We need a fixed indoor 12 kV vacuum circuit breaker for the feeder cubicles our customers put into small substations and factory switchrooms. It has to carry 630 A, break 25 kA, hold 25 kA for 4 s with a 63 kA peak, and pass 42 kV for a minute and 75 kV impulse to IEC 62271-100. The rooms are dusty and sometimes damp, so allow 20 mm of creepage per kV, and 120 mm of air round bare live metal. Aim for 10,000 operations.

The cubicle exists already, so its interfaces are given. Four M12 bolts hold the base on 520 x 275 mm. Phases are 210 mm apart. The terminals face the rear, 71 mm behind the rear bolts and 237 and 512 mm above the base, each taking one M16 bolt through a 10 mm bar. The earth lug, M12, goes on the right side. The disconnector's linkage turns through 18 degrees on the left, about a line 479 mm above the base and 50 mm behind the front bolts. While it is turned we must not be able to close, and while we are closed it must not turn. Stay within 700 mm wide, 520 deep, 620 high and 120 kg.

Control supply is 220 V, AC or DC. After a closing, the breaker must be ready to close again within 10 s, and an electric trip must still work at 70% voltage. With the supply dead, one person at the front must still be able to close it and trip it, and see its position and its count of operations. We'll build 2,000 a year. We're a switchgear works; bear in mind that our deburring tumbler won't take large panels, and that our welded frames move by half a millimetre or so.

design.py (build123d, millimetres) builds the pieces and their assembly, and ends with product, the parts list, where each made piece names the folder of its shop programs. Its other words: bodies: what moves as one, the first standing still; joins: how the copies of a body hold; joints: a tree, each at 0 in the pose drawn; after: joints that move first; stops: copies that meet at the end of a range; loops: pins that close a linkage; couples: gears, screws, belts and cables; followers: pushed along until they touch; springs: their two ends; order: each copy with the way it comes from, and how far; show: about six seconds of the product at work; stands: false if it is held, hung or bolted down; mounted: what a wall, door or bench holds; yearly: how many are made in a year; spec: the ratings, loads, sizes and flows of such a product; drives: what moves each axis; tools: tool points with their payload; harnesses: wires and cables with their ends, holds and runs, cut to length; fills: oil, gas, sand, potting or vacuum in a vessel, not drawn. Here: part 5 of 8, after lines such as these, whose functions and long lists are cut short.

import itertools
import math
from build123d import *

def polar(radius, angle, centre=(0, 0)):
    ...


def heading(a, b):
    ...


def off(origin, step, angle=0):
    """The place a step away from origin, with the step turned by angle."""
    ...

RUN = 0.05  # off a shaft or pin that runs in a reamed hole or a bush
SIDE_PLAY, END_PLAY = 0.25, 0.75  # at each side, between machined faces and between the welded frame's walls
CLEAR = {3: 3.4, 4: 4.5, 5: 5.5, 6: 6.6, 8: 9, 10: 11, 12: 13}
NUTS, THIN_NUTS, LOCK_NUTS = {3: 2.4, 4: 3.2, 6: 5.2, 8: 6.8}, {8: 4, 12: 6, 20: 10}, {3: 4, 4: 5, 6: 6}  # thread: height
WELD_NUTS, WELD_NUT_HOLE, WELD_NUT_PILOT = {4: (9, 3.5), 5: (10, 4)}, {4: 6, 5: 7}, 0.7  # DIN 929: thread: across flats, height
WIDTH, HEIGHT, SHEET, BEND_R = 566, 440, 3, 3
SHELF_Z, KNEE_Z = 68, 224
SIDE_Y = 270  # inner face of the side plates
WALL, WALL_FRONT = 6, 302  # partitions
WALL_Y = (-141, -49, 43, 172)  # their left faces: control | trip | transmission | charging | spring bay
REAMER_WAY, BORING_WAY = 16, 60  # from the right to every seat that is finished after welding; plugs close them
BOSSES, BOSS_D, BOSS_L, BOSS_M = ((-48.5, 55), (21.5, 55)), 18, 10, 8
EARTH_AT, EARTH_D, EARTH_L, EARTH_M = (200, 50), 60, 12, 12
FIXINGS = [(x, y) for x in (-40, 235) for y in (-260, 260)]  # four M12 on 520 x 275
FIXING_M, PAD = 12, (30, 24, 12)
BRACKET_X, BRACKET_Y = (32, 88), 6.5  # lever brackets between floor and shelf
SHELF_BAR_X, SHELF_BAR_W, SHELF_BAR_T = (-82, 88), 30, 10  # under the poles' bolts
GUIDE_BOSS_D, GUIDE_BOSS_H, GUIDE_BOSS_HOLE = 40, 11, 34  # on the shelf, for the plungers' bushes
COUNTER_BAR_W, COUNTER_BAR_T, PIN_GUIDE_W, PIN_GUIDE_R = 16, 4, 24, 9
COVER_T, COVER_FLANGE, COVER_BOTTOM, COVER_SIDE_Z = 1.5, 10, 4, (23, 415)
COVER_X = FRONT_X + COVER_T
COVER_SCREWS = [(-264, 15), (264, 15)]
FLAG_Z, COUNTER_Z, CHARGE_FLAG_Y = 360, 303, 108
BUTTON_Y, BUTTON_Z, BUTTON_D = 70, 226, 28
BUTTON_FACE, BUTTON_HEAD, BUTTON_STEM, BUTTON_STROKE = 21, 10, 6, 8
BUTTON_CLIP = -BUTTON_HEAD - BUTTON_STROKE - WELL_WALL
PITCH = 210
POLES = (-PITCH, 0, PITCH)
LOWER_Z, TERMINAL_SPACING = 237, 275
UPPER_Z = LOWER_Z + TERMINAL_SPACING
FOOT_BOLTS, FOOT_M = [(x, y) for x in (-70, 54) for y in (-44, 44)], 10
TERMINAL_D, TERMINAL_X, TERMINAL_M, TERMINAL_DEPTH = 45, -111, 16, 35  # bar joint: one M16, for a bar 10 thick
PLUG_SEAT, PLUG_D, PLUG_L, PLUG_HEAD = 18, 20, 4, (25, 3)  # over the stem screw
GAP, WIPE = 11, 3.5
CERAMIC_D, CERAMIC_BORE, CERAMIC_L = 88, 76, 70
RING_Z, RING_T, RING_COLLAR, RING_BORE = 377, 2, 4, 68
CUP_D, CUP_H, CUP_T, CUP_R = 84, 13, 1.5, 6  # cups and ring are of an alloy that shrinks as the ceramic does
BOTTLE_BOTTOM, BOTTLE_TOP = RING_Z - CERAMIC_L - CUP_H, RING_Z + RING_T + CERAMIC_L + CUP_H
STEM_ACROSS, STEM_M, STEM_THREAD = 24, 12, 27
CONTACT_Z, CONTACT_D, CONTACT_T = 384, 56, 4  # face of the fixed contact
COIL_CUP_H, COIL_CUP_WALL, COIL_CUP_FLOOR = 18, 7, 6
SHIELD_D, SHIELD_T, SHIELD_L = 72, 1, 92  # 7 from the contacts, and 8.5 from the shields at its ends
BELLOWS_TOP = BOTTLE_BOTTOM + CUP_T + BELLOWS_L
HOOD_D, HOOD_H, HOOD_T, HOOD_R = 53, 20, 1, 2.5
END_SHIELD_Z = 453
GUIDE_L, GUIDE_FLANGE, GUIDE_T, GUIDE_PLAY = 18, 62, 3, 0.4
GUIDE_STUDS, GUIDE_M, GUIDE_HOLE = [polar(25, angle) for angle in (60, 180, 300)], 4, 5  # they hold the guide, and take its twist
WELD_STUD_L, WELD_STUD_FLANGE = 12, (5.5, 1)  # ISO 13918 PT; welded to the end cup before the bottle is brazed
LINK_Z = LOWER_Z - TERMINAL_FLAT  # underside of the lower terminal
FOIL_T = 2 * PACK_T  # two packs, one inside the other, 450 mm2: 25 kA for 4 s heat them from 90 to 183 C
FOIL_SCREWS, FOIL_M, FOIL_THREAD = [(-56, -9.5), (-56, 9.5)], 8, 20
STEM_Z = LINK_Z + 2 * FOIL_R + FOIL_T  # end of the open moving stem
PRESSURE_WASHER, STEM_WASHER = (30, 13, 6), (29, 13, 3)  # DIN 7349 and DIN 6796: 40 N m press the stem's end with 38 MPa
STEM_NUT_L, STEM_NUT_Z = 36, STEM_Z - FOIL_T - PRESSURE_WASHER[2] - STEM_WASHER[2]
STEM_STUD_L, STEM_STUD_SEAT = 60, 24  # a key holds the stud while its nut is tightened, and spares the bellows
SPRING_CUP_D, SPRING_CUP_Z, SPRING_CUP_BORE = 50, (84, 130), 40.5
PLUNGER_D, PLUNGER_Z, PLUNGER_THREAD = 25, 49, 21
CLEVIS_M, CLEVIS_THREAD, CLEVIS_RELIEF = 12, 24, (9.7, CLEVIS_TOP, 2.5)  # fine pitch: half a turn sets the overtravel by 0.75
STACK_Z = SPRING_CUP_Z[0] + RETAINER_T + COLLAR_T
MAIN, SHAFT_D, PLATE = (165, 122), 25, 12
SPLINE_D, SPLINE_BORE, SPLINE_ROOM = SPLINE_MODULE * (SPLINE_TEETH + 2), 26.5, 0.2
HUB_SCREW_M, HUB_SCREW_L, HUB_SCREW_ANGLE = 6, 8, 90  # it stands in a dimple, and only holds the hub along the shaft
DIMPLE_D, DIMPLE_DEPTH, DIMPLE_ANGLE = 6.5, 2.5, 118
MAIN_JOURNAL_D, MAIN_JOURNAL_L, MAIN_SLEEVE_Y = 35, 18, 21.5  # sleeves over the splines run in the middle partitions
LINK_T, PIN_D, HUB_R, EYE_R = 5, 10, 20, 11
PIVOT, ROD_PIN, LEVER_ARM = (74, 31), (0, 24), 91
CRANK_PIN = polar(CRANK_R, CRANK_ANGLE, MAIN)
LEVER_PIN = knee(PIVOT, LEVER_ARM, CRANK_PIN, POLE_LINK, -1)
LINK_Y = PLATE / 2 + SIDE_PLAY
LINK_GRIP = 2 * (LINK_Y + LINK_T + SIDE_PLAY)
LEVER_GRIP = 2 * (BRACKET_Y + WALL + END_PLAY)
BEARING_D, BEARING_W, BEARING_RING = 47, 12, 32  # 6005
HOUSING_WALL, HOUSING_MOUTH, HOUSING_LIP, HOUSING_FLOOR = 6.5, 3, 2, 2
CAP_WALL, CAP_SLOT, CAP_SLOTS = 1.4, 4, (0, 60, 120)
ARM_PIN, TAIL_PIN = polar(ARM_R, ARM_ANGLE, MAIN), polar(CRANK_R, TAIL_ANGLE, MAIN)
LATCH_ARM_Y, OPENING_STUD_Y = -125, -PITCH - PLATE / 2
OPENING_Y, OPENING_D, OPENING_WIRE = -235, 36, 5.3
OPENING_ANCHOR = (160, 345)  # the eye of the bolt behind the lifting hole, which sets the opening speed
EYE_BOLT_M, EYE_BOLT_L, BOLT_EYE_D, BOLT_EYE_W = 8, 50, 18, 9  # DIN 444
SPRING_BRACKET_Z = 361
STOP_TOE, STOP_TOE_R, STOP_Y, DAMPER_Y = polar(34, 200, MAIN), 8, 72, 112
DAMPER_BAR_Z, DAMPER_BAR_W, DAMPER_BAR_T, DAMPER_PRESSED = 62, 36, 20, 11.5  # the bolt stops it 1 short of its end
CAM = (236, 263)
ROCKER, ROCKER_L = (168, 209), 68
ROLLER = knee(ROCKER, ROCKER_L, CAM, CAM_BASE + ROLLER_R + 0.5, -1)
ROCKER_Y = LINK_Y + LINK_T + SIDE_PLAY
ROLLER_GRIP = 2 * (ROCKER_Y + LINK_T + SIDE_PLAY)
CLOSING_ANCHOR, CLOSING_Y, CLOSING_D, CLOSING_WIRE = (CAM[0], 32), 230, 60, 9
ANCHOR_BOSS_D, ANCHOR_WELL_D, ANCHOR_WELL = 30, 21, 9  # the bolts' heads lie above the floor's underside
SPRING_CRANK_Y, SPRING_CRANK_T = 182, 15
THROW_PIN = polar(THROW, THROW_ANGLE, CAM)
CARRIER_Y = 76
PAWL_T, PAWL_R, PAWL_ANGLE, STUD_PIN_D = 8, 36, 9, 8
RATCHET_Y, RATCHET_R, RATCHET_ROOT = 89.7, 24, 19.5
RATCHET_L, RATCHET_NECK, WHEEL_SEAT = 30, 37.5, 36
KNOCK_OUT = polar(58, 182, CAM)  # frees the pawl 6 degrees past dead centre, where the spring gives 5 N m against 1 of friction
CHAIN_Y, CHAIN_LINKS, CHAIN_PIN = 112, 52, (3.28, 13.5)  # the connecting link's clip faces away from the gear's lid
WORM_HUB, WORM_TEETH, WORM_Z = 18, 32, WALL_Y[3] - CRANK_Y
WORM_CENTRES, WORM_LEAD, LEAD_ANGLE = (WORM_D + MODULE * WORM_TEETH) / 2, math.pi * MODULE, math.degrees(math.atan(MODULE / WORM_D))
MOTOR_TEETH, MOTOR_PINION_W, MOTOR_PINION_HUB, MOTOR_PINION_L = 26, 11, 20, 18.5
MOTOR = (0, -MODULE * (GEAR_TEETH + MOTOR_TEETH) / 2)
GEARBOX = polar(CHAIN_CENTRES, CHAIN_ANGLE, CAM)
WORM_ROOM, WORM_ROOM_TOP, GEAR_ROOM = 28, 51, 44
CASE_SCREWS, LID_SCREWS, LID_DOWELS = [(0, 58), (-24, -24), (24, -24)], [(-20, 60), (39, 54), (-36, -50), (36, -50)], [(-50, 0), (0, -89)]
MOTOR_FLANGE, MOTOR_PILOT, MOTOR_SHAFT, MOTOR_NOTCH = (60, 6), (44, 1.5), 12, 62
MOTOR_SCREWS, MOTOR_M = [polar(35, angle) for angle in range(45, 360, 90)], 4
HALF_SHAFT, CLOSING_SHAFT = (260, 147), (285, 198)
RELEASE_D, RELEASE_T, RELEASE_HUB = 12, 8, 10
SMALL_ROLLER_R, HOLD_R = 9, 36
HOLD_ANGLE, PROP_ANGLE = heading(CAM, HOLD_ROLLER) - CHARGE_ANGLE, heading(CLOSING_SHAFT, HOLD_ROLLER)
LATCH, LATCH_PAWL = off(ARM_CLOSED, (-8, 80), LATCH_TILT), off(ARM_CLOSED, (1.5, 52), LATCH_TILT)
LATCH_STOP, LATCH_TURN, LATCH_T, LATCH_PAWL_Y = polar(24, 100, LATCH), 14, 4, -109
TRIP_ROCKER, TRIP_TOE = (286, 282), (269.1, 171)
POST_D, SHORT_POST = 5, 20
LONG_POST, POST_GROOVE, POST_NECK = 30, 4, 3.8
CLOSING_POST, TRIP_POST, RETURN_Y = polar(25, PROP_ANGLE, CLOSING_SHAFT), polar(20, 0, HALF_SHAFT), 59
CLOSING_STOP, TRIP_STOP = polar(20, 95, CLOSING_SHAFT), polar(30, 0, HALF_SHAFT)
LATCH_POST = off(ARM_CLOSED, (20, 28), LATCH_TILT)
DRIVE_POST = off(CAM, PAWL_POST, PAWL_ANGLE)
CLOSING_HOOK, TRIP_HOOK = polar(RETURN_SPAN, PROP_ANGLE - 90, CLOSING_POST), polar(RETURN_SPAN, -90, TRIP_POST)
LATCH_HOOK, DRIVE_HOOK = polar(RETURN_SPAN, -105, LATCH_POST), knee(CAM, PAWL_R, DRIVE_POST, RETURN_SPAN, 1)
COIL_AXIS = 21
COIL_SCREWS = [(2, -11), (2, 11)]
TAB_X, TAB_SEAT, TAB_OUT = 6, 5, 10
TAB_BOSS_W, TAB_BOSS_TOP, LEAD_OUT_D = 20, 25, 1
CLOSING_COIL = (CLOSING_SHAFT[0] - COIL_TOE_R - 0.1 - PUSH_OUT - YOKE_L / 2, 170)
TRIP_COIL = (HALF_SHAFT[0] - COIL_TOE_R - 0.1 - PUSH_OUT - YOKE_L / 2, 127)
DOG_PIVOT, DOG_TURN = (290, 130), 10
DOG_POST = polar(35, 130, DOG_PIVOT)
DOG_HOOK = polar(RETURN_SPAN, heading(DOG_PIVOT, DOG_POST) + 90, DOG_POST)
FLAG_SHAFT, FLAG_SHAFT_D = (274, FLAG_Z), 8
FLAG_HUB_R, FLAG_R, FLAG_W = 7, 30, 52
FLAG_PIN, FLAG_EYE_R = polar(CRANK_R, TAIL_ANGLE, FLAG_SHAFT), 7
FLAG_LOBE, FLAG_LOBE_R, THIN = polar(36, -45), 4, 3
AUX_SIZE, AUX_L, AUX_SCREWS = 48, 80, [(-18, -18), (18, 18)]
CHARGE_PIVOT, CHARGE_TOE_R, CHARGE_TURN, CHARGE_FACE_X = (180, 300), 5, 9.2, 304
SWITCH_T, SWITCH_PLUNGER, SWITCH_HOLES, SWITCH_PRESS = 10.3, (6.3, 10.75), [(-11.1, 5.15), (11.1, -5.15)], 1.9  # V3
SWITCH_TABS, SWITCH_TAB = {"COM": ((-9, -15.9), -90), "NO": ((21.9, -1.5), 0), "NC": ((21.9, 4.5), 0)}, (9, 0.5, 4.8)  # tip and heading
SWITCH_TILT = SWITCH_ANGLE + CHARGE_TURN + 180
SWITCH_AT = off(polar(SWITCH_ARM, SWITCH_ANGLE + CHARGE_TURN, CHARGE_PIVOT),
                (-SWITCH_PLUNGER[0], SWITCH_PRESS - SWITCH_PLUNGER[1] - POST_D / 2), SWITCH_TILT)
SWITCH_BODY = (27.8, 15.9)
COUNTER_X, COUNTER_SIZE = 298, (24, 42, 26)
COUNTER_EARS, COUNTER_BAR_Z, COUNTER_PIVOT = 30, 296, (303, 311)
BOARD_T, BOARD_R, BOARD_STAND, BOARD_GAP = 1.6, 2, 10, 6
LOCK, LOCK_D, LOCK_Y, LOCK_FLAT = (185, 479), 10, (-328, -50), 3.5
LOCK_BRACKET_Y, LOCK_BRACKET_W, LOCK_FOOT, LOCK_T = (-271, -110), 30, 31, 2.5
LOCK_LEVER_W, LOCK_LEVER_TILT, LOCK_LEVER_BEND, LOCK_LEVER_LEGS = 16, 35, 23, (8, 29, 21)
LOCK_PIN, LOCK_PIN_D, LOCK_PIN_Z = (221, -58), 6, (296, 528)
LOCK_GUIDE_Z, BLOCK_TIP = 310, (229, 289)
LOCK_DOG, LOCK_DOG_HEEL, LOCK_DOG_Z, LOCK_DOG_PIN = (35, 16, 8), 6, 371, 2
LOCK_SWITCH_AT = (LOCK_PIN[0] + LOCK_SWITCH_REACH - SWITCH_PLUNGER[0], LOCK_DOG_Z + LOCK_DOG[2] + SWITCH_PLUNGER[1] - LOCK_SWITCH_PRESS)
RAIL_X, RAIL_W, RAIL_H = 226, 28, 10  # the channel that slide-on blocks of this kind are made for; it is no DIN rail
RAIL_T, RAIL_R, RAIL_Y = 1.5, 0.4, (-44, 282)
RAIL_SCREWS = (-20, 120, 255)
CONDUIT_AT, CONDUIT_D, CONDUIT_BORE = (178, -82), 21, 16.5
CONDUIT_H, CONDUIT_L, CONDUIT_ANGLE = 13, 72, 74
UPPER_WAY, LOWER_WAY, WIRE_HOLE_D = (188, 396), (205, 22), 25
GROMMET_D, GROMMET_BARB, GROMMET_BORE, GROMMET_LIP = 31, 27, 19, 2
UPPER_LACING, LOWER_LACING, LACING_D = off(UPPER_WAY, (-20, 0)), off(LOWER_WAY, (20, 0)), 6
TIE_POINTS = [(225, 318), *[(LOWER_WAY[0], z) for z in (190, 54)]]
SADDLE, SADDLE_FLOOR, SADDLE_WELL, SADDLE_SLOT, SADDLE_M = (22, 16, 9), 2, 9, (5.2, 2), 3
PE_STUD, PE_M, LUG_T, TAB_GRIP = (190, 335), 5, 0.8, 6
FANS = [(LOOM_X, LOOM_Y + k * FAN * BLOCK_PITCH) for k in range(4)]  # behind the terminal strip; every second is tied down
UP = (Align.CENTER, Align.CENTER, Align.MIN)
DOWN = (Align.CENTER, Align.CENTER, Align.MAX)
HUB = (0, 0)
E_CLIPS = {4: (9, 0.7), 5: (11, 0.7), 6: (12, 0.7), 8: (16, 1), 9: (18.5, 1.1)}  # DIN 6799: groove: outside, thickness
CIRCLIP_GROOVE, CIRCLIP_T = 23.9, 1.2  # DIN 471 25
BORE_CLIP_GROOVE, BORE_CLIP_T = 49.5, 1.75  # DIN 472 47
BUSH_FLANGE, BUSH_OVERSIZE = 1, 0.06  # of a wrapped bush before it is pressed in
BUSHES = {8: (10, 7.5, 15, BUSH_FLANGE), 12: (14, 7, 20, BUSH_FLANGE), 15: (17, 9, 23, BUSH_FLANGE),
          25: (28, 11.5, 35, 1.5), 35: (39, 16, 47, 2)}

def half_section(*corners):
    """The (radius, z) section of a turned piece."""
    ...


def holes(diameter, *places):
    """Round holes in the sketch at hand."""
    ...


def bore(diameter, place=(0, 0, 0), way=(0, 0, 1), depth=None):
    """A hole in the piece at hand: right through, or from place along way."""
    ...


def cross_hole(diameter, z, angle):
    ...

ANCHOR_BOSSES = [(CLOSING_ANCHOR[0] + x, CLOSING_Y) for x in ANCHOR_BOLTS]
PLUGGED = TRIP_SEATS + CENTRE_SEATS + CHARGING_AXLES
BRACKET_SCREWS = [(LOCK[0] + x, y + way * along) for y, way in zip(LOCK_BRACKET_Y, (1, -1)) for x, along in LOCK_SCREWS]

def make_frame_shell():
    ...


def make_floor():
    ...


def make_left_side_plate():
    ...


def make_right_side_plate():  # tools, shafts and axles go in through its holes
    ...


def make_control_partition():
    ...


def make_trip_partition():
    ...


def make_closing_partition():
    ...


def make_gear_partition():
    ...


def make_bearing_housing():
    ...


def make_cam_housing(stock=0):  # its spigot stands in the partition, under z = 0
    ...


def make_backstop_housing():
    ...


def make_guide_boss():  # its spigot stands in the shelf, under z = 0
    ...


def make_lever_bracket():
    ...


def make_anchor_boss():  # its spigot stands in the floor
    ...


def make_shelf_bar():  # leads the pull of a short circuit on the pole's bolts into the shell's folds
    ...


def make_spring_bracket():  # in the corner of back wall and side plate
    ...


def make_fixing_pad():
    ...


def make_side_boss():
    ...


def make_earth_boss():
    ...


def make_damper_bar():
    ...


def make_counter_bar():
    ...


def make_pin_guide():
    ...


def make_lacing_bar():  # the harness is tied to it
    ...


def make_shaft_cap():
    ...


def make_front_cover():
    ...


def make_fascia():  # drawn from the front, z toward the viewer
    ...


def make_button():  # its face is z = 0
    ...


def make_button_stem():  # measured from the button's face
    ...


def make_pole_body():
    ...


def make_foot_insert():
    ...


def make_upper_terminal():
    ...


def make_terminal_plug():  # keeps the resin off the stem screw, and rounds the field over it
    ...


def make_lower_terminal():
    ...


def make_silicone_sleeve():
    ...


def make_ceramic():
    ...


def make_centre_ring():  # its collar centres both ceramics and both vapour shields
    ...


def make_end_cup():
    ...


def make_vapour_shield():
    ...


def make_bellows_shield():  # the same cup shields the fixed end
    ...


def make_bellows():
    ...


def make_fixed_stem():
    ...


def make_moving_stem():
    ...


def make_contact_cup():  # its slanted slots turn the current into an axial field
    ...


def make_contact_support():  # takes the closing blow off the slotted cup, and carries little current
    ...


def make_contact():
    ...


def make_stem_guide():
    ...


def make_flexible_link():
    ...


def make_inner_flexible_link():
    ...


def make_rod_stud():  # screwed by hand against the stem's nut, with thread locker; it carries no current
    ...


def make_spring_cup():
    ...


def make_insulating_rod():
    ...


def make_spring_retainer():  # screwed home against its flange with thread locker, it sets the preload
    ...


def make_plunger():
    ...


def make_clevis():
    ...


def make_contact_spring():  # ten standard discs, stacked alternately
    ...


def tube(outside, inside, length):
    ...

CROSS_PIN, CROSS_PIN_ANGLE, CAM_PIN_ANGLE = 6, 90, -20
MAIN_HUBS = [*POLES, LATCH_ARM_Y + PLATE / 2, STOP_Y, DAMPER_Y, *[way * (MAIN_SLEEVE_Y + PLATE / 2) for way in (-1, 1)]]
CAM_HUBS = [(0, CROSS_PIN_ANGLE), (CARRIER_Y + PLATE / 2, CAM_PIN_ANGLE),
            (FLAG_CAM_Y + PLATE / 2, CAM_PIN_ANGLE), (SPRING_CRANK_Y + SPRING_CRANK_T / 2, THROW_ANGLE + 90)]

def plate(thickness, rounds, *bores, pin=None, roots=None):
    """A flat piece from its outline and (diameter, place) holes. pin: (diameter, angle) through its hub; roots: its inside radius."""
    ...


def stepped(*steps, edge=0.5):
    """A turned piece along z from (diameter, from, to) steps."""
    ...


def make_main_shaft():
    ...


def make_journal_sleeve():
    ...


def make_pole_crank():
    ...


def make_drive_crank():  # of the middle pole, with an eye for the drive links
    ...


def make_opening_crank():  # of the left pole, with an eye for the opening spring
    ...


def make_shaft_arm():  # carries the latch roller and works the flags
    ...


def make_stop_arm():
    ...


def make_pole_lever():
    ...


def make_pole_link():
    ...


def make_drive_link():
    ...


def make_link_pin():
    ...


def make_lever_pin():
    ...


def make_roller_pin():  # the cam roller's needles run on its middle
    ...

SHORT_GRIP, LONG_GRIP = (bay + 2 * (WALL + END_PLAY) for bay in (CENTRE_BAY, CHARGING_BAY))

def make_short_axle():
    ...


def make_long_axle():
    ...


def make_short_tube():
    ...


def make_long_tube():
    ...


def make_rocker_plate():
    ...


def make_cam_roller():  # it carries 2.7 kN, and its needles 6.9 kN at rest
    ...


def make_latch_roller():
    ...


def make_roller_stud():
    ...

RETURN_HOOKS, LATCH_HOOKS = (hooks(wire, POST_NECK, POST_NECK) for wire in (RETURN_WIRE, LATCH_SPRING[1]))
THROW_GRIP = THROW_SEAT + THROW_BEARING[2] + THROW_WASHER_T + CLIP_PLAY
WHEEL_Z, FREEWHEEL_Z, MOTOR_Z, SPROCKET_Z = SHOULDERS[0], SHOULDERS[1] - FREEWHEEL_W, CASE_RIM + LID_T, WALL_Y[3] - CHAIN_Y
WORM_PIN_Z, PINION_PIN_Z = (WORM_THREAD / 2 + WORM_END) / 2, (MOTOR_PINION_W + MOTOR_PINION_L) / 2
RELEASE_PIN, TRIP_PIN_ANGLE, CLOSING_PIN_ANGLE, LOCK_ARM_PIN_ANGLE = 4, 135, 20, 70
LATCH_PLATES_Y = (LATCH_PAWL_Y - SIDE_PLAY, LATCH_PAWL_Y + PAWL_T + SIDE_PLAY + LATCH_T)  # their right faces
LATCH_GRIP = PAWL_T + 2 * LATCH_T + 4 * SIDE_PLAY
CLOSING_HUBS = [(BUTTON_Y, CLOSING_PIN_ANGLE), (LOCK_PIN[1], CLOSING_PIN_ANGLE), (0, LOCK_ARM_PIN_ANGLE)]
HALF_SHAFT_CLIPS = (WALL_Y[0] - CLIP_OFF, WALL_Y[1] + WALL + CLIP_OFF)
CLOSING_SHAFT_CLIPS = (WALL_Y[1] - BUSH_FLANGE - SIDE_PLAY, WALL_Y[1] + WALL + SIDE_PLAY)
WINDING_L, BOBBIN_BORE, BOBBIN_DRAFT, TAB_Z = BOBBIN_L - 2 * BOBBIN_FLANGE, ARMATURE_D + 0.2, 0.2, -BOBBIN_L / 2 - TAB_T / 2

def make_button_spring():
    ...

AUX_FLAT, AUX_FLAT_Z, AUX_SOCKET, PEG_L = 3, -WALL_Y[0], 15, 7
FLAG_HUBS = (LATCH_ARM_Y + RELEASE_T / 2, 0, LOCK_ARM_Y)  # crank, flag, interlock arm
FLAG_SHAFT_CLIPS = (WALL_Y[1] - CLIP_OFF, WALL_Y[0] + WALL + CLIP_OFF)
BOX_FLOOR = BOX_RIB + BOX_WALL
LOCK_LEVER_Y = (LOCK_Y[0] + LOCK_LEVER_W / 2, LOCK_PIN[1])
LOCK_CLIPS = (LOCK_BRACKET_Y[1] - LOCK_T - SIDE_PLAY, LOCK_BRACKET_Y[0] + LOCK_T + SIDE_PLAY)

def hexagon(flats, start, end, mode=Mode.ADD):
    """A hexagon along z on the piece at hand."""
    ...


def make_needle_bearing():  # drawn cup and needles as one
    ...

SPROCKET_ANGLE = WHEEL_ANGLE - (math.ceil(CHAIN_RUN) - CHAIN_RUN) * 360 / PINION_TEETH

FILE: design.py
def make_switch_rotor():
    with BuildPart() as rotor:
        with BuildSketch(Plane.XY.offset(1)):
            Circle(7)
            Circle(FLAG_SHAFT_D / 2, mode=Mode.SUBTRACT)
            with Locations((AUX_FLAT + 1, 0)):
                Rectangle(2, 6)
        extrude(amount=AUX_SOCKET + 4)
    return rotor.part


def make_microswitch():
    with BuildPart() as body:
        with BuildSketch():
            RectangleRounded(*SWITCH_BODY, 1)
            holes(3.1, *SWITCH_HOLES)
        extrude(amount=SWITCH_T)
        bore(3.4, (SWITCH_PLUNGER[0], 2, SWITCH_T / 2), (0, 1, 0), SWITCH_T)
        with Locations(*[Location((*tip, SWITCH_T / 2), angle) for tip, angle in SWITCH_TABS.values()]):
            Box(*SWITCH_TAB, align=(Align.MAX, Align.CENTER, Align.CENTER))
    return body.part


def make_switch_plunger():
    with BuildPart() as plunger:
        with Locations(Location((*SWITCH_PLUNGER, SWITCH_T / 2), (90, 0, 0))):
            Cylinder(1.6, 6, align=UP)
        fillet(plunger.edges().group_by(Axis.Y)[-1], 1)
    return plunger.part


COUNTER_LEVER_Y, COUNTER_LEVER_ANGLE, COUNTER_LEVER_L, COUNTER_EAR_T = -FLAG_W / 2 - 1, 112.5, 36, 1.5
DIGITS, DIGIT_PITCH, DIGIT_WINDOW = 5, 6.5, (5, 8, 1.6)


def make_counter():  # drawn from the front, about its window
    deep, wide, high = COUNTER_SIZE
    with BuildPart() as counter:
        Box(wide, high, deep, align=UP)
        with BuildSketch(Plane((0, COUNTER_BAR_Z - COUNTER_Z, 0))):
            SlotCenterToCenter(2 * COUNTER_EARS, 10)
            holes(CLEAR[4], (-COUNTER_EARS, 0), (COUNTER_EARS, 0))
        extrude(amount=COUNTER_EAR_T)
        with Locations((0, 0, deep)):
            with GridLocations(DIGIT_PITCH, 0, DIGITS, 1):
                Box(*DIGIT_WINDOW, mode=Mode.SUBTRACT)
        bore(3 + 2 * RUN, (-wide / 2, COUNTER_PIVOT[1] - COUNTER_Z, COUNTER_PIVOT[0] - COUNTER_X), (1, 0, 0), 10)
    return counter.part


def make_counter_lever():
    with BuildPart() as lever:
        add(plate(1.5, [(HUB, 1.5), ((COUNTER_LEVER_L, 0), 1.5)]))
        add(stepped((3, COUNTER_LEVER_Y + COUNTER_SIZE[1] / 2 - 10, 0), (6, -2, 2.5), edge=0.3))
    return lever.part


# Standard parts

# thread: across flats, height of a head
HEXAGONS = {3: (5.5, 2), 4: (7, 2.8), 6: (10, 4), 8: (13, 5.3), 10: (16, 6.4), 12: (18, 7.5), 16: (24, 10), 20: (30, 12.5)}
CAP_HEADS = {3: (5.5, 2.5), 4: (7, 3), 5: (8.5, 4), 6: (10, 5), 8: (13, 6), 12: (18, 10)}  # thread: head, socket
PAN_HEADS = {2.9: (5.5, 2.4), 3: (5.6, 2.4), 3.9: (7.4, 3.2), 4: (8, 3.1)}
WASHERS = {3: (7, 3.2, 0.5), 4: (9, 4.3, 0.8), 5: (10, 5.3, 1), 10: (20, 10.5, 2), 12: (24, 13, 2.5), 16: (30, 17, 3)}
CONICAL_WASHERS = {5: (10, 5.1, 1), 6: (10, 6.4, 0.7), 8: (18, 8.4, 2), 12: (18, 13, 1.1)}  # drawn as pressed flat
LOCK_WASHERS = {3: (6.2, 3.1, 0.8), 4: (7.6, 4.1, 0.9), 5: (9.2, 5.1, 1.2), 10: (18.1, 10.2, 2.2), 16: (27.4, 16.2, 3.5)}
HOLE_PLUGS, HOLE_PLUG_T = {16: (20, 9, 1.14), 60: (66, 12, 1.6)}, 1.5  # hole: head, depth, wall


def hexagon_head(flats, high):
    corner = flats / math.sqrt(3) + 0.01
    bevel = (corner - flats / 2) * 0.8
    with BuildPart() as head:
        revolve(half_section((0, 0), (flats / 2 - 0.1, 0), (corner, bevel), (corner, high - bevel), (flats / 2 - 0.1, high), (0, high)),
                Axis.Z)
        hexagon(flats, 0, high, Mode.INTERSECT)
    return head.part


def make_bolt(thread, length):
    with BuildPart() as bolt:
        add(hexagon_head(*HEXAGONS[thread]))
        add(stepped((thread, -length, 1), edge=0.6))
    return bolt.part


def make_nut(thread, heights=NUTS):
    with BuildPart() as nut:
        add(hexagon_head(HEXAGONS[thread][0], heights[thread]))
        bore(thread)
    return nut.part


def make_thin_nut(thread):
    return make_nut(thread, THIN_NUTS)


def make_stem_nut():
    return make_nut(STEM_M, {STEM_M: STEM_NUT_L})


def make_lock_nut(thread):
    with BuildPart() as nut:
        add(make_nut(thread))
        add(stepped((0.94 * HEXAGONS[thread][0], NUTS[thread] / 2, LOCK_NUTS[thread]), edge=0.4))
        bore(thread)
    return nut.part


def make_weld_nut(thread):  # its pilot stands in the sheet, under z = 0
    flats, high = WELD_NUTS[thread]
    with BuildPart() as nut:
        hexagon(flats, 0, high)
        Cylinder((WELD_NUT_HOLE[thread] - 2 * RUN) / 2, WELD_NUT_PILOT, align=DOWN)
        bore(thread)
    return nut.part


def make_weld_stud():
    with BuildPart() as stud:
        Cylinder(GUIDE_M / 2, WELD_STUD_L, align=UP)
        chamfer(stud.edges().sort_by(Axis.Z)[-1], 0.4)
        Cylinder(WELD_STUD_FLANGE[0] / 2, WELD_STUD_FLANGE[1], align=UP)
    return stud.part


def make_eye_bolt():  # its eye lies along y
    with BuildPart() as bolt:
        Sphere(BOLT_EYE_D / 2)
        Box(2 * BOLT_EYE_D, BOLT_EYE_W, 2 * BOLT_EYE_D, mode=Mode.INTERSECT)
        add(stepped((EYE_BOLT_M, 0, EYE_BOLT_L), edge=1))
        cross_hole(EYE_BOLT_M, 0, 90)
    return bolt.part


def make_cap_screw(thread, length):
    head, socket = CAP_HEADS[thread]
    with BuildPart() as screw:
        add(stepped((thread, -length, 0), (head, 0, thread), edge=thread / 10))
        hexagon(socket, 0.45 * thread, thread, Mode.SUBTRACT)
    return screw.part


def make_pan_screw(thread, length):
    head, high = PAN_HEADS[thread]
    with BuildPart() as screw:
        Cylinder(head / 2, high, align=UP)
        fillet(screw.edges().sort_by(Axis.Z)[-1], high / 2)
        Cylinder(thread / 2, length, align=DOWN)
        with Locations(Location((0, 0, high)), Location((0, 0, high), 90)):
            Box(head / 2, 0.8, high, mode=Mode.SUBTRACT)
    return screw.part


def make_set_screw(thread, length):
    with BuildPart() as screw:
        add(stepped((thread, -length, 0)))
        hexagon(thread / 2, -thread / 2, 0, Mode.SUBTRACT)
    return screw.part


def make_dowel(diameter, length):
    return stepped((diameter, 0, length))


def make_washer(thread):
    return tube(*WASHERS[thread])


def make_conical_washer(thread):
    return tube(*CONICAL_WASHERS[thread])


def split_tube(outside, inside, length, slit):
    with BuildPart() as ring:
        add(tube(outside, inside, length))
        Box(outside, slit, length, align=(Align.MAX, Align.CENTER, Align.MIN), mode=Mode.SUBTRACT)
    return ring.part


def make_lock_washer(thread):
    return split_tube(*LOCK_WASHERS[thread], thread / 10)


def make_spring_pin(diameter, length):
    with BuildPart() as pin:
        Cylinder(diameter / 2, length, align=DOWN)
        chamfer(pin.edges().filter_by(GeomType.CIRCLE), {2: 0.45, 3: 0.6, 4: 0.75, 6: 1.3}[diameter], diameter / 10)
        bore(0.6 * diameter)
        with Locations((0, -diameter / 2, 0)):
            Box(0.12 * diameter, diameter, length, align=DOWN, mode=Mode.SUBTRACT)
    return pin.part


def make_e_clip(root):
    outside, thickness = E_CLIPS[root]
    return split_tube(outside, root, thickness, 0.8 * root)


def make_circlip():
    with BuildPart() as ring:
        add(split_tube(CIRCLIP_GROOVE + 5.5, CIRCLIP_GROOVE, CIRCLIP_T, 4.2))
        with Locations(polar(CIRCLIP_GROOVE / 2 + 2.3, 163), polar(CIRCLIP_GROOVE / 2 + 2.3, 197)):
            Cylinder(2, CIRCLIP_T, align=UP)
            Cylinder(1, CIRCLIP_T, align=UP, mode=Mode.SUBTRACT)
    return ring.part


def make_bore_circlip():
    with BuildPart() as ring:
        add(split_tube(BORE_CLIP_GROOVE, BORE_CLIP_GROOVE - 7, BORE_CLIP_T, 7.3))
        with Locations(polar(BORE_CLIP_GROOVE / 2 - 3.9, 163), polar(BORE_CLIP_GROOVE / 2 - 3.9, 197)):
            Cylinder(2.5, BORE_CLIP_T, align=UP)
            Cylinder(1.25, BORE_CLIP_T, align=UP, mode=Mode.SUBTRACT)
    return ring.part


def make_bush(inside):  # its flange lies on z = 0
    outside, length, flange, thickness = BUSHES[inside]
    with BuildPart() as bush:
        add(stepped((outside + BUSH_OVERSIZE, thickness - length, 0), (flange, 0, thickness), edge=0.2))
        bore(inside)
    return bush.part


def make_grommet():  # the partition lies between z = 0 and its thickness
    with BuildPart() as grommet:
        add(stepped((GROMMET_D, -GROMMET_LIP, 0), (WIRE_HOLE_D, 0, WALL), (GROMMET_BARB, WALL, WALL + GROMMET_LIP), edge=1))
        bore(GROMMET_BORE)
        fillet(grommet.edges(Select.LAST).filter_by(GeomType.CIRCLE), GROMMET_LIP)
    return grommet.part


def make_hole_plug(hole):  # its head lies on z = 0
    head, deep, wall = HOLE_PLUGS[hole]
    shank, barb = hole / 2 - RUN, 0.51 * hole + 0.2
    with BuildPart() as plug:
        revolve(half_section((0, HOLE_PLUG_T), (head / 2, HOLE_PLUG_T), (head / 2, 0), (shank, 0), (shank, -SHEET), (barb, -SHEET - 0.8),
                             (shank - 0.5, -deep), (shank - wall, -deep), (shank - wall, 0), (0, 0)), Axis.Z)
        fillet(plug.edges().filter_by(GeomType.CIRCLE).sort_by(Axis.Z)[-1], 1)
        for angle in CAP_SLOTS:
            Box(head, hole / 10, deep, rotation=(0, 0, angle), align=DOWN, mode=Mode.SUBTRACT)
    return plug.part


def make_tie_saddle():  # the bundle lies on it along y
    with BuildPart() as saddle:
        Box(*SADDLE, align=UP)
        fillet(saddle.edges().filter_by(Axis.Z), 3)
        with Locations((0, 0, SADDLE[2] - SADDLE_SLOT[1])):
            Box(SADDLE[0], *SADDLE_SLOT, align=DOWN, mode=Mode.SUBTRACT)
        bore(SADDLE_WELL, (0, 0, SADDLE_FLOOR), depth=SADDLE[2])
        bore(CLEAR[SADDLE_M])
    return saddle.part


def make_inner_ring():
    return tube(BEARING_RING, SHAFT_D, BEARING_W)


def make_outer_ring():
    return tube(BEARING_D, BEARING_RING + 0.2, BEARING_W)


# Places


def at(place, y, angle=0):
    """For a piece drawn in the side view: it reaches from y toward -y."""
    return Pos(place[0], y, place[1]) * Rot(90, 0, angle)


def along(place, y, way):
    """For a round piece that reaches from y toward +y (1) or -y (-1)."""
    return Pos(place[0], y, place[1]) * Rot(-90 * way, 0, 0)


def aimed(place, y, angle, start=0):
    """For a round piece that lies in the side view, from start beyond place."""
    return at(polar(start, angle, place), y, angle - 90) * Rot(-90, 0, 0)


def facing(x, y=0, z=0):
    return Pos(x, y, z) * Plane.YZ.location


def hanging(z, x=0, y=0):
    return Pos(x, y, z) * Rot(180, 0, 0)


def in_poles(*places):
    return [Pos(Y=y) * place for place in places or [Pos()] for y in POLES]


def lifted(places, z):
    return [place * Pos(Z=z) for place in places]


def shaft_clips(place, faces):
    return [along(place, y, way) for y, way in zip(faces, (-1, 1))]


def copies(piece, places):
    return [place * piece for place in places]


WALL_R = [y + WALL for y in WALL_Y]  # right faces of the partitions
PIN_WAYS = (1, 1, -1)
ANCHOR_SEATS = [hanging(ANCHOR_WELL, *place) for place in ANCHOR_BOSSES]
SPRING_BRACKET = Pos(OPENING_ANCHOR[0], OPENING_Y, SPRING_BRACKET_Z)
HOUSINGS = [along(MAIN, -SIDE_Y, 1), along(MAIN, SIDE_Y, -1), along(CAM, WALL_R[1], 1)]
BACKSTOP = along(CAM, WALL_Y[3], -1)
CIRCLIPS = [*[HOUSINGS[0] * Pos(Z=HOUSING_MOUTH + z) for z in (-CIRCLIP_T, BEARING_W)],
            *lifted([HOUSINGS[2], BACKSTOP], HOUSING_MOUTH - CIRCLIP_T)]
THROW_ROOT, SHEAVE = (along(THROW_PIN, y, 1) for y in (SPRING_CRANK_Y + SPRING_CRANK_T, CLOSING_Y))
CRANK_PINS, FAR_PINS, PIVOT_PINS, ROD_PINS = (
    [along(place, y - way * grip / 2, way) for y, way in zip(POLES, PIN_WAYS)]
    for place, grip in ((CRANK_PIN, LINK_GRIP), (LEVER_PIN, LINK_GRIP), (PIVOT, LEVER_GRIP), (ROD_PIN, LEVER_GRIP)))
LINK_PINS = [*CRANK_PINS, *FAR_PINS, along(ARM_PIN, -LINK_GRIP / 2, 1)]
ROLLER_PIN = along(ROLLER, -ROLLER_GRIP / 2, 1)
SHORT_AXLES = [along(ROCKER, WALL_R[2] + END_PLAY, -1),
               *[along(place, WALL_Y[0] - END_PLAY, 1) for place in (LATCH, TRIP_ROCKER, LATCH_STOP)],
               along(DOG_PIVOT, WALL_R[2] + END_PLAY, -1)]
LONG_AXLES = [along(place, WALL_R[3] + END_PLAY, -1) for place in (KNOCK_OUT, CHARGE_PIVOT)]
ROLLER_STUDS = [along(ARM_PIN, LATCH_ARM_Y + PLATE, 1), along(polar(HOLD_R, HOLD_ANGLE, CAM), CARRIER_Y, -1)]
FLAG_STUDS = [along(place, LATCH_ARM_Y, -1) for place in (TAIL_PIN, FLAG_PIN)]
PAWL_PIVOT, PAWL_Y = polar(PAWL_R, PAWL_ANGLE, CAM), CARRIER_Y + PLATE + SIDE_PLAY
PAWL_SEAT, LATCH_PIN = along(PAWL_PIVOT, CARRIER_Y + PLATE, 1), along(LATCH_PAWL, LATCH_PLATES_Y[1] + SIDE_PLAY, -1)
RELEASE_Y = BUTTON_Y + RELEASE_T / 2
RETURNS = [(TRIP_HOOK, TRIP_POST, -RETURN_Y), (CLOSING_HOOK, CLOSING_POST, RETURN_Y),
           (LATCH_HOOK, LATCH_POST, WALL_Y[0] + LONG_POST - POST_GROOVE), (DRIVE_HOOK, DRIVE_POST, PAWL_Y + SHORT_POST - POST_GROOVE),
           (DOG_HOOK, DOG_POST, WALL_R[2] - LONG_POST + POST_GROOVE)]
SHORT_POSTS = [along(TRIP_HOOK, WALL_R[1], -1), along(CLOSING_HOOK, WALL_Y[2], 1),
               along(LATCH_POST, RETURNS[2][2] + SHORT_POST - POST_GROOVE, -1), along(DRIVE_POST, PAWL_Y, 1),
               along(TRIP_POST, POST_GROOVE - SHORT_POST - RETURN_Y, 1), along(CLOSING_POST, RETURN_Y + SHORT_POST - POST_GROOVE, -1)]
STOP_PINS = [along(TRIP_STOP, -RELEASE_Y, 1), along(CLOSING_STOP, RELEASE_Y, -1)]
LONG_POSTS = [along(LATCH_HOOK, WALL_Y[0], 1), along(DRIVE_HOOK, PAWL_Y + SHORT_POST - LONG_POST, 1),
              along(DOG_POST, RETURNS[4][2] - LONG_POST + POST_GROOVE, 1), along(DOG_HOOK, WALL_R[2], -1)]
SHORT_TUBES = [at(place, y - END_PLAY)
               for place, y in ((ROCKER, WALL_Y[2]), (LATCH, WALL_Y[1]), (TRIP_ROCKER, WALL_Y[1]), (DOG_PIVOT, WALL_Y[2]))]
YOKES = [along(TRIP_COIL, WALL_Y[1], -1), along(CLOSING_COIL, WALL_R[2], 1)]
COILS = [yoke * Pos(Z=COIL_AXIS) * Rot(0, 90, 0) for yoke in YOKES]
BOBBINS = [coil * Rot(0, 0, angle) for coil, angle in zip(COILS, (180, 0))]  # tabs down
COIL_TABS = [bobbin * Pos(x, TAB_BOSS_TOP - TAB_SEAT, TAB_Z) for bobbin in BOBBINS for x in (-TAB_X, TAB_X)]
BUTTONS = [facing(COVER_X + BUTTON_FACE, way * BUTTON_Y, BUTTON_Z) for way in (-1, 1)]
CASE, OUTPUT, SPROCKET = at(GEARBOX, WALL_Y[3]), at(GEARBOX, WALL_Y[3], SPROCKET_ANGLE), at(GEARBOX, CHAIN_Y, SPROCKET_ANGLE)
WORM = CASE * Plane((0, WORM_CENTRES, WORM_Z), x_dir=(0, -1, 0), z_dir=(1, 0, 0)).location
MOTOR_SEAT, MOTOR_PINION = CASE * Pos(*MOTOR, MOTOR_Z), CASE * Pos(*MOTOR, FREEWHEEL_Z) * Rot(0, 0, 90)
SWITCHES = [at(SWITCH_AT, WALL_Y[3] - k * SWITCH_T, SWITCH_TILT) for k in (0, 1)]
LOCK_SWITCH = along(LOCK_SWITCH_AT, WALL_Y[1] - SWITCH_T, 1)
TERMINALS = in_poles(*[Pos(TERMINAL_X, 0, z) * Rot(0, -90, 0) for z in (UPPER_Z, LOWER_Z)])
CONTACT_CUPS = in_poles(Pos(Z=CONTACT_Z - GAP - CONTACT_T - COIL_CUP_H), hanging(CONTACT_Z + CONTACT_T + COIL_CUP_H))
SHELF_BARS = in_poles(*[Pos(0, y, SHELF_Z - SHEET - SHELF_BAR_T / 2) for _, y in FOOT_BOLTS[:2]])
FOOT_SEATS = in_poles(*[hanging(SHELF_Z - SHEET - SHELF_BAR_T, x, y) for x, y in FOOT_BOLTS])
FOIL_SEATS = in_poles(*[hanging(LINK_Z - FOIL_T, x, y) for x, y in FOIL_SCREWS])
GUIDE_SEATS = in_poles(*[hanging(BOTTLE_BOTTOM, *place) for place in GUIDE_STUDS])
BRACKET_SEATS = [Pos(x, y, HEIGHT + LOCK_T) for x, y in BRACKET_SCREWS]
COVER_SEATS = [facing(COVER_X, y, z) for y, z in COVER_SCREWS]
WELD_NUTS_5 = [hanging(HEIGHT - SHEET, *screw) for screw in BRACKET_SCREWS] + [seat * hanging(-COVER_T - SHEET) for seat in COVER_SEATS]
COIL_SEATS = [yoke * hanging(-WALL, x, y) for yoke in YOKES for x, y in COIL_SCREWS]
SWITCH_SEATS = [SWITCHES[1] * Pos(*screw, SWITCH_T) for screw in SWITCH_HOLES]
LOCK_SWITCH_SEATS = [LOCK_SWITCH * hanging(0, *screw) for screw in SWITCH_HOLES]
SWITCH_NUT_SEATS = [*[SWITCHES[0] * hanging(-WALL, *screw) for screw in SWITCH_HOLES],
                    *[LOCK_SWITCH * Pos(*screw, SWITCH_T + WALL) for screw in SWITCH_HOLES]]
M4_SEATS = [*[MOTOR_SEAT * Pos(*screw, MOTOR_FLANGE[1]) for screw in MOTOR_SCREWS],
            *[along(off(FLAG_SHAFT, screw), WALL_R[0], 1) for screw in AUX_SCREWS]]
COUNTER_SEATS = [facing(COUNTER_X + COUNTER_EAR_T, way * COUNTER_EARS, COUNTER_BAR_Z) for way in (-1, 1)]
RAIL_SEATS = [Pos(RAIL_X, y, HEIGHT + RAIL_T) for y in RAIL_SCREWS]
CASE_SEATS, LID_SEATS = [CASE * hanging(-WALL, *screw) for screw in CASE_SCREWS], [CASE * Pos(*screw, MOTOR_Z) for screw in LID_SCREWS]
EARTH_SEAT = along(EARTH_AT, SIDE_Y + SHEET + EARTH_L, 1)
LOCK_LEVERS = [at(polar(LOCK_FLAT, LOCK_LEVER_TILT + 90, LOCK), y, LOCK_LEVER_TILT) for y in LOCK_LEVER_Y]
ELBOW = Pos(*CONDUIT_AT, HEIGHT) * Rot(0, 0, CONDUIT_ANGLE)
BOARD_Y = BOX_FLOOR + BOARD_STAND - SIDE_Y
SADDLES = [*[along(place, WALL_Y[0], -1) for place in TIE_POINTS], along(TIE_POINTS[2], WALL_Y[1], -1),
           along(TIE_POINTS[2], WALL_R[2], 1), *[Pos(*fan, HEIGHT) for fan in FANS[1::2]]]
PE_SEAT = along(PE_STUD, WALL_R[0] + LUG_T, 1)
STOP_Z = STOP_TOE[1] - STOP_TOE_R
PAD_SEATS = [Pos(x, math.copysign(SIDE_Y - PAD[1] / 2, y), SHEET) * Rot(0, 0, 180 * (y < 0)) for x, y in FIXINGS]
VAPOUR_SHIELDS = in_poles(Pos(Z=RING_Z + (RING_T - SHIELD_L) / 2), hanging(RING_Z + (RING_T + SHIELD_L) / 2))
POLE_LINKS = in_poles(*[at(CRANK_PIN, y, heading(CRANK_PIN, LEVER_PIN)) for y in (-LINK_Y, LINK_Y + LINK_T)])
RETURN_SPRINGS = [aimed(hook, y, heading(hook, place), -RETURN_HOOKS[0]) for hook, place, y in RETURNS if hook != LATCH_HOOK]
LOCK_BRACKETS = [Pos(LOCK[0], y, HEIGHT) * Rot(0, 0, angle) for y, angle in zip(LOCK_BRACKET_Y, (0, 180))]
BUSHES_25 = [*in_poles(Pos(Z=SHELF_Z + GUIDE_BOSS_H)), along(CAM, RATCHET_Y, -1), along(CAM, RATCHET_Y + RATCHET_L, 1)]
BUSHES_12 = [along(HALF_SHAFT, WALL_Y[0], -1), along(HALF_SHAFT, WALL_R[1], 1), along(CLOSING_SHAFT, WALL_Y[1], -1),
             along(CLOSING_SHAFT, WALL_R[2], 1), WORM * hanging(WORM_ROOM), WORM * Pos(Z=-WORM_ROOM)]
JOURNAL_SLEEVES = [at(MAIN, -MAIN_SLEEVE_Y), at(MAIN, MAIN_SLEEVE_Y) * Rot(0, 180, 0)]
HUB_SCREW_TIP = SPLINE_D / 2 - DIMPLE_DEPTH - (DIMPLE_D - HUB_SCREW_M + 1) / 2 / math.tan(math.radians(DIMPLE_ANGLE / 2))
HUB_SCREWS = [aimed(MAIN, y, HUB_SCREW_ANGLE, HUB_SCREW_TIP + HUB_SCREW_L) for y in MAIN_HUBS]
SPRING_PINS_6 = [aimed(CAM, y, angle, HUB_R) for y, angle in CAM_HUBS]
SPRING_PINS_4 = [aimed(HALF_SHAFT, -BUTTON_Y, TRIP_PIN_ANGLE, RELEASE_HUB),
                 *[aimed(CLOSING_SHAFT, y, angle, RELEASE_HUB) for y, angle in CLOSING_HUBS]]
SPRING_PINS_3 = [aimed(FLAG_SHAFT, y, CROSS_PIN_ANGLE, FLAG_SHAFT_D) for y in FLAG_HUBS]
DOG_PIN_SEAT = along((LOCK_PIN[0], LOCK_DOG_Z + LOCK_DOG[2] / 2), LOCK_PIN[1] - LOCK_DOG[1] / 2, -1)
SCREWS_M5 = [*lifted(COVER_SEATS, CONICAL_WASHERS[5][2]), PE_SEAT * Pos(Z=WASHERS[5][2] + LOCK_WASHERS[5][2])]
PINION_PIN = MOTOR_PINION * Pos(MOTOR_PINION_HUB / 2, 0, PINION_PIN_Z) * Rot(0, 90, 0)
CLIPS_5 = [*[place * hanging(BUTTON_CLIP) for place in BUTTONS],
           *lifted(FLAG_STUDS, THIN + 2 * SIDE_PLAY), hanging(HEIGHT - SHEET, *LOCK_PIN)]
CLIPS_6 = [*shaft_clips(FLAG_SHAFT, FLAG_SHAFT_CLIPS), PAWL_SEAT * Pos(Z=PAWL_T + 2 * SIDE_PLAY), LATCH_PIN * Pos(Z=LATCH_GRIP)]
CLIPS_8 = [*lifted(LINK_PINS, LINK_GRIP), *lifted(PIVOT_PINS + ROD_PINS, LEVER_GRIP),
           ROLLER_PIN * Pos(Z=ROLLER_GRIP), *lifted(SHORT_AXLES, SHORT_GRIP),
           *lifted(LONG_AXLES, LONG_GRIP), *lifted(ROLLER_STUDS, PLATE + 2 * SIDE_PLAY), *shaft_clips(LOCK, LOCK_CLIPS)]
CLIPS_9 = [*shaft_clips(HALF_SHAFT, HALF_SHAFT_CLIPS), *shaft_clips(CLOSING_SHAFT, CLOSING_SHAFT_CLIPS), THROW_ROOT * Pos(Z=THROW_GRIP)]

if __name__ == "__main__":
    button, hood = make_button(), make_bellows_shield()
    assembly = Compound(children=[
        Pos() * make_frame_shell(),  # Frame shell-1
        Pos() * make_floor(),  # Floor-1
        at(HUB, -SIDE_Y) * make_left_side_plate(),  # Left side plate-1
        at(HUB, SIDE_Y + SHEET) * make_right_side_plate(),  # Right side plate-1
        at(HUB, WALL_R[0]) * make_control_partition(),  # Control partition-1
        at(HUB, WALL_R[1]) * make_trip_partition(),  # Trip partition-1
        at(HUB, WALL_R[2]) * make_closing_partition(),  # Closing partition-1
        at(HUB, WALL_R[3]) * make_gear_partition(),  # Gear partition-1

        *copies(make_bearing_housing(), HOUSINGS[:2]),  # Bearing housing
        HOUSINGS[2] * make_cam_housing(),  # Cam housing-1
        BACKSTOP * make_backstop_housing(),  # Backstop housing-1
        *copies(make_lever_bracket(), in_poles(at(PIVOT, -BRACKET_Y), at(PIVOT, BRACKET_Y + WALL))),  # Lever bracket
        *copies(make_anchor_boss(), [Pos(place) for place in ANCHOR_BOSSES]),  # Anchor boss
        *copies(make_shelf_bar(), SHELF_BARS),  # Shelf bar
        *copies(make_guide_boss(), in_poles(Pos(Z=SHELF_Z))),  # Guide boss
        SPRING_BRACKET * make_spring_bracket(),  # Spring bracket-1
        *copies(make_fixing_pad(), PAD_SEATS),  # Fixing pad
        *copies(make_side_boss(), [along(place, way * (SIDE_Y + SHEET), way) for way in (-1, 1) for place in BOSSES]),  # Side boss
        along(EARTH_AT, SIDE_Y + SHEET, 1) * make_earth_boss(),  # Earth boss-1
        Pos(STOP_TOE[0], WALL_R[2], DAMPER_BAR_Z) * make_damper_bar(),  # Damper bar-1
        facing(COUNTER_X - COUNTER_BAR_T, 0, COUNTER_BAR_Z) * make_counter_bar(),  # Counter bar-1
        Pos(*LOCK_PIN, LOCK_GUIDE_Z) * make_pin_guide(),  # Pin guide-1
        *copies(make_lacing_bar(), [along(bar, WALL_R[0], 1) for bar in (UPPER_LACING, LOWER_LACING)]),  # Lacing bar
        *copies(make_shaft_cap(), [along(MAIN, way * (SIDE_Y + SHEET), way) for way in (-1, 1)]),  # Shaft cap
        *copies(make_hole_plug(REAMER_WAY), [along(place, SIDE_Y + SHEET, 1) for place in PLUGGED]),  # Hole plug 16
        along(CAM, SIDE_Y + SHEET, 1) * make_hole_plug(BORING_WAY),  # Hole plug 60-1
        Pos() * make_front_cover(),  # Front cover-1
        facing(COVER_X) * make_fascia(),  # Fascia-1
        BUTTONS[0] * button,  # Open button-1
        BUTTONS[1] * button,  # Close button-1
        *copies(make_button_stem(), BUTTONS),  # Button stem
        *copies(make_button_spring(), lifted(BUTTONS, -BUTTON_HEAD - BUTTON_STROKE)),  # Button spring
        *copies(make_pole_body(), in_poles()),  # Pole body
        *copies(make_foot_insert(), in_poles(*[Pos(x, y, SHELF_Z) for x, y in FOOT_BOLTS])),  # Foot insert
        *copies(make_upper_terminal(), in_poles(Pos(Z=UPPER_Z))),  # Upper terminal
        *copies(make_terminal_plug(), in_poles(Pos(Z=UPPER_Z + PLUG_SEAT))),  # Terminal plug
        *copies(make_lower_terminal(), in_poles(Pos(Z=LOWER_Z))),  # Lower terminal
        *copies(make_silicone_sleeve(), in_poles()),  # Silicone sleeve
        *copies(make_ceramic(), in_poles(Pos(Z=RING_Z - CERAMIC_L), Pos(Z=RING_Z + RING_T))),  # Ceramic
        *copies(make_centre_ring(), in_poles(Pos(Z=RING_Z))),  # Centre ring
        *copies(make_end_cup(), in_poles(Pos(Z=BOTTLE_BOTTOM), hanging(BOTTLE_TOP))),  # End cup
        *copies(make_vapour_shield(), VAPOUR_SHIELDS),  # Vapour shield
        *copies(hood, in_poles(hanging(BELLOWS_TOP + HOOD_T))),  # Bellows shield
        *copies(hood, in_poles(hanging(END_SHIELD_Z))),  # End shield
        *copies(make_bellows(), in_poles(Pos(Z=BOTTLE_BOTTOM + CUP_T))),  # Bellows
        *copies(make_fixed_stem(), in_poles()),  # Fixed stem
        *copies(make_moving_stem(), in_poles()),  # Moving stem
        *copies(make_contact_cup(), CONTACT_CUPS),  # Contact cup
        *copies(make_contact_support(), lifted(CONTACT_CUPS, COIL_CUP_FLOOR)),  # Contact support
        *copies(make_contact(), lifted(CONTACT_CUPS, COIL_CUP_H)),  # Contact
        *copies(make_stem_guide(), in_poles(Pos(Z=BOTTLE_BOTTOM))),  # Stem guide
        *copies(make_weld_stud(), GUIDE_SEATS),  # Guide stud
        *copies(make_washer(GUIDE_M), lifted(GUIDE_SEATS, GUIDE_T)),  # Washer M4
        *copies(make_lock_nut(GUIDE_M), lifted(GUIDE_SEATS, GUIDE_T + WASHERS[GUIDE_M][2])),  # Guide nut
        *copies(make_flexible_link(), in_poles()),  # Flexible link
        *copies(make_inner_flexible_link(), in_poles()),  # Inner flexible link
        *copies(make_set_screw(STEM_M, STEM_STUD_L), in_poles(hanging(STEM_Z + STEM_STUD_SEAT - STEM_STUD_L))),  # Stem stud
        *copies(tube(*PRESSURE_WASHER), in_poles(hanging(STEM_Z - FOIL_T))),  # Pressure washer
        *copies(tube(*STEM_WASHER), in_poles(Pos(Z=STEM_NUT_Z))),  # Stem washer
        *copies(make_stem_nut(), in_poles(hanging(STEM_NUT_Z))),  # Stem nut
        *copies(make_rod_stud(), in_poles()),  # Rod stud
        *copies(make_spring_cup(), in_poles()),  # Spring cup
        *copies(make_insulating_rod(), in_poles()),  # Insulating rod
        *copies(make_spring_retainer(), in_poles(Pos(Z=SPRING_CUP_Z[0]))),  # Spring retainer
        *copies(make_plunger(), in_poles(Rot(0, 0, 90))),  # Plunger
        *copies(make_clevis(), in_poles()),  # Clevis
        *copies(make_thin_nut(CLEVIS_M), in_poles(hanging(PLUNGER_Z))),  # Clevis nut
        *copies(make_contact_spring(), in_poles(Pos(Z=STACK_Z))),  # Contact spring
        at(MAIN, 0) * make_main_shaft(),  # Main shaft-1
        *copies(make_journal_sleeve(), JOURNAL_SLEEVES),  # Journal sleeve
        *copies(make_set_screw(HUB_SCREW_M, HUB_SCREW_L), HUB_SCREWS),  # Hub screw
        at(MAIN, PLATE / 2 - PITCH) * make_opening_crank(),  # Opening crank-1
        at(MAIN, PLATE / 2) * make_drive_crank(),  # Drive crank-1
        at(MAIN, PITCH + PLATE / 2) * make_pole_crank(),  # Pole crank-1
        at(MAIN, LATCH_ARM_Y + PLATE) * make_shaft_arm(),  # Shaft arm-1
        *copies(make_stop_arm(), [at(MAIN, y + PLATE / 2) for y in (STOP_Y, DAMPER_Y)]),  # Stop arm
        *copies(make_pole_lever(), in_poles(at(PIVOT, PLATE / 2))),  # Pole lever
        *copies(make_pole_link(), POLE_LINKS),  # Pole link
        *copies(make_drive_link(), [at(ROLLER, y, heading(ROLLER, ARM_PIN)) for y in (-LINK_Y, LINK_Y + LINK_T)]),  # Drive link
        *copies(make_link_pin(), LINK_PINS),  # Link pin
        *copies(make_lever_pin(), PIVOT_PINS + ROD_PINS),  # Lever pin
        ROLLER_PIN * make_roller_pin(),  # Roller pin-1
        *copies(make_short_axle(), SHORT_AXLES),  # Short axle
        *copies(make_long_axle(), LONG_AXLES),  # Long axle
        *copies(make_short_tube(), SHORT_TUBES),  # Short tube
        at(CHARGE_PIVOT, WALL_Y[3] - END_PLAY) * make_long_tube(),  # Long tube-1
        *copies(make_rocker_plate(), [at(ROCKER, y, heading(ROCKER, ROLLER)) for y in (-ROCKER_Y, ROCKER_Y + LINK_T)]),  # Rocker plate
        at(ROLLER, PLATE / 2) * make_cam_roller(),  # Cam roller-1
        *copies(make_roller_stud(), ROLLER_STUDS),  # Roller stud
        *copies(make_latch_roller(), lifted(ROLLER_STUDS, SIDE_PLAY)),  # Latch roller
        *copies(make_needle_bearing(), [*lifted(ROLLER_STUDS, SIDE_PLAY), at(ROLLER, PLATE / 2)]),  # Needle bearing
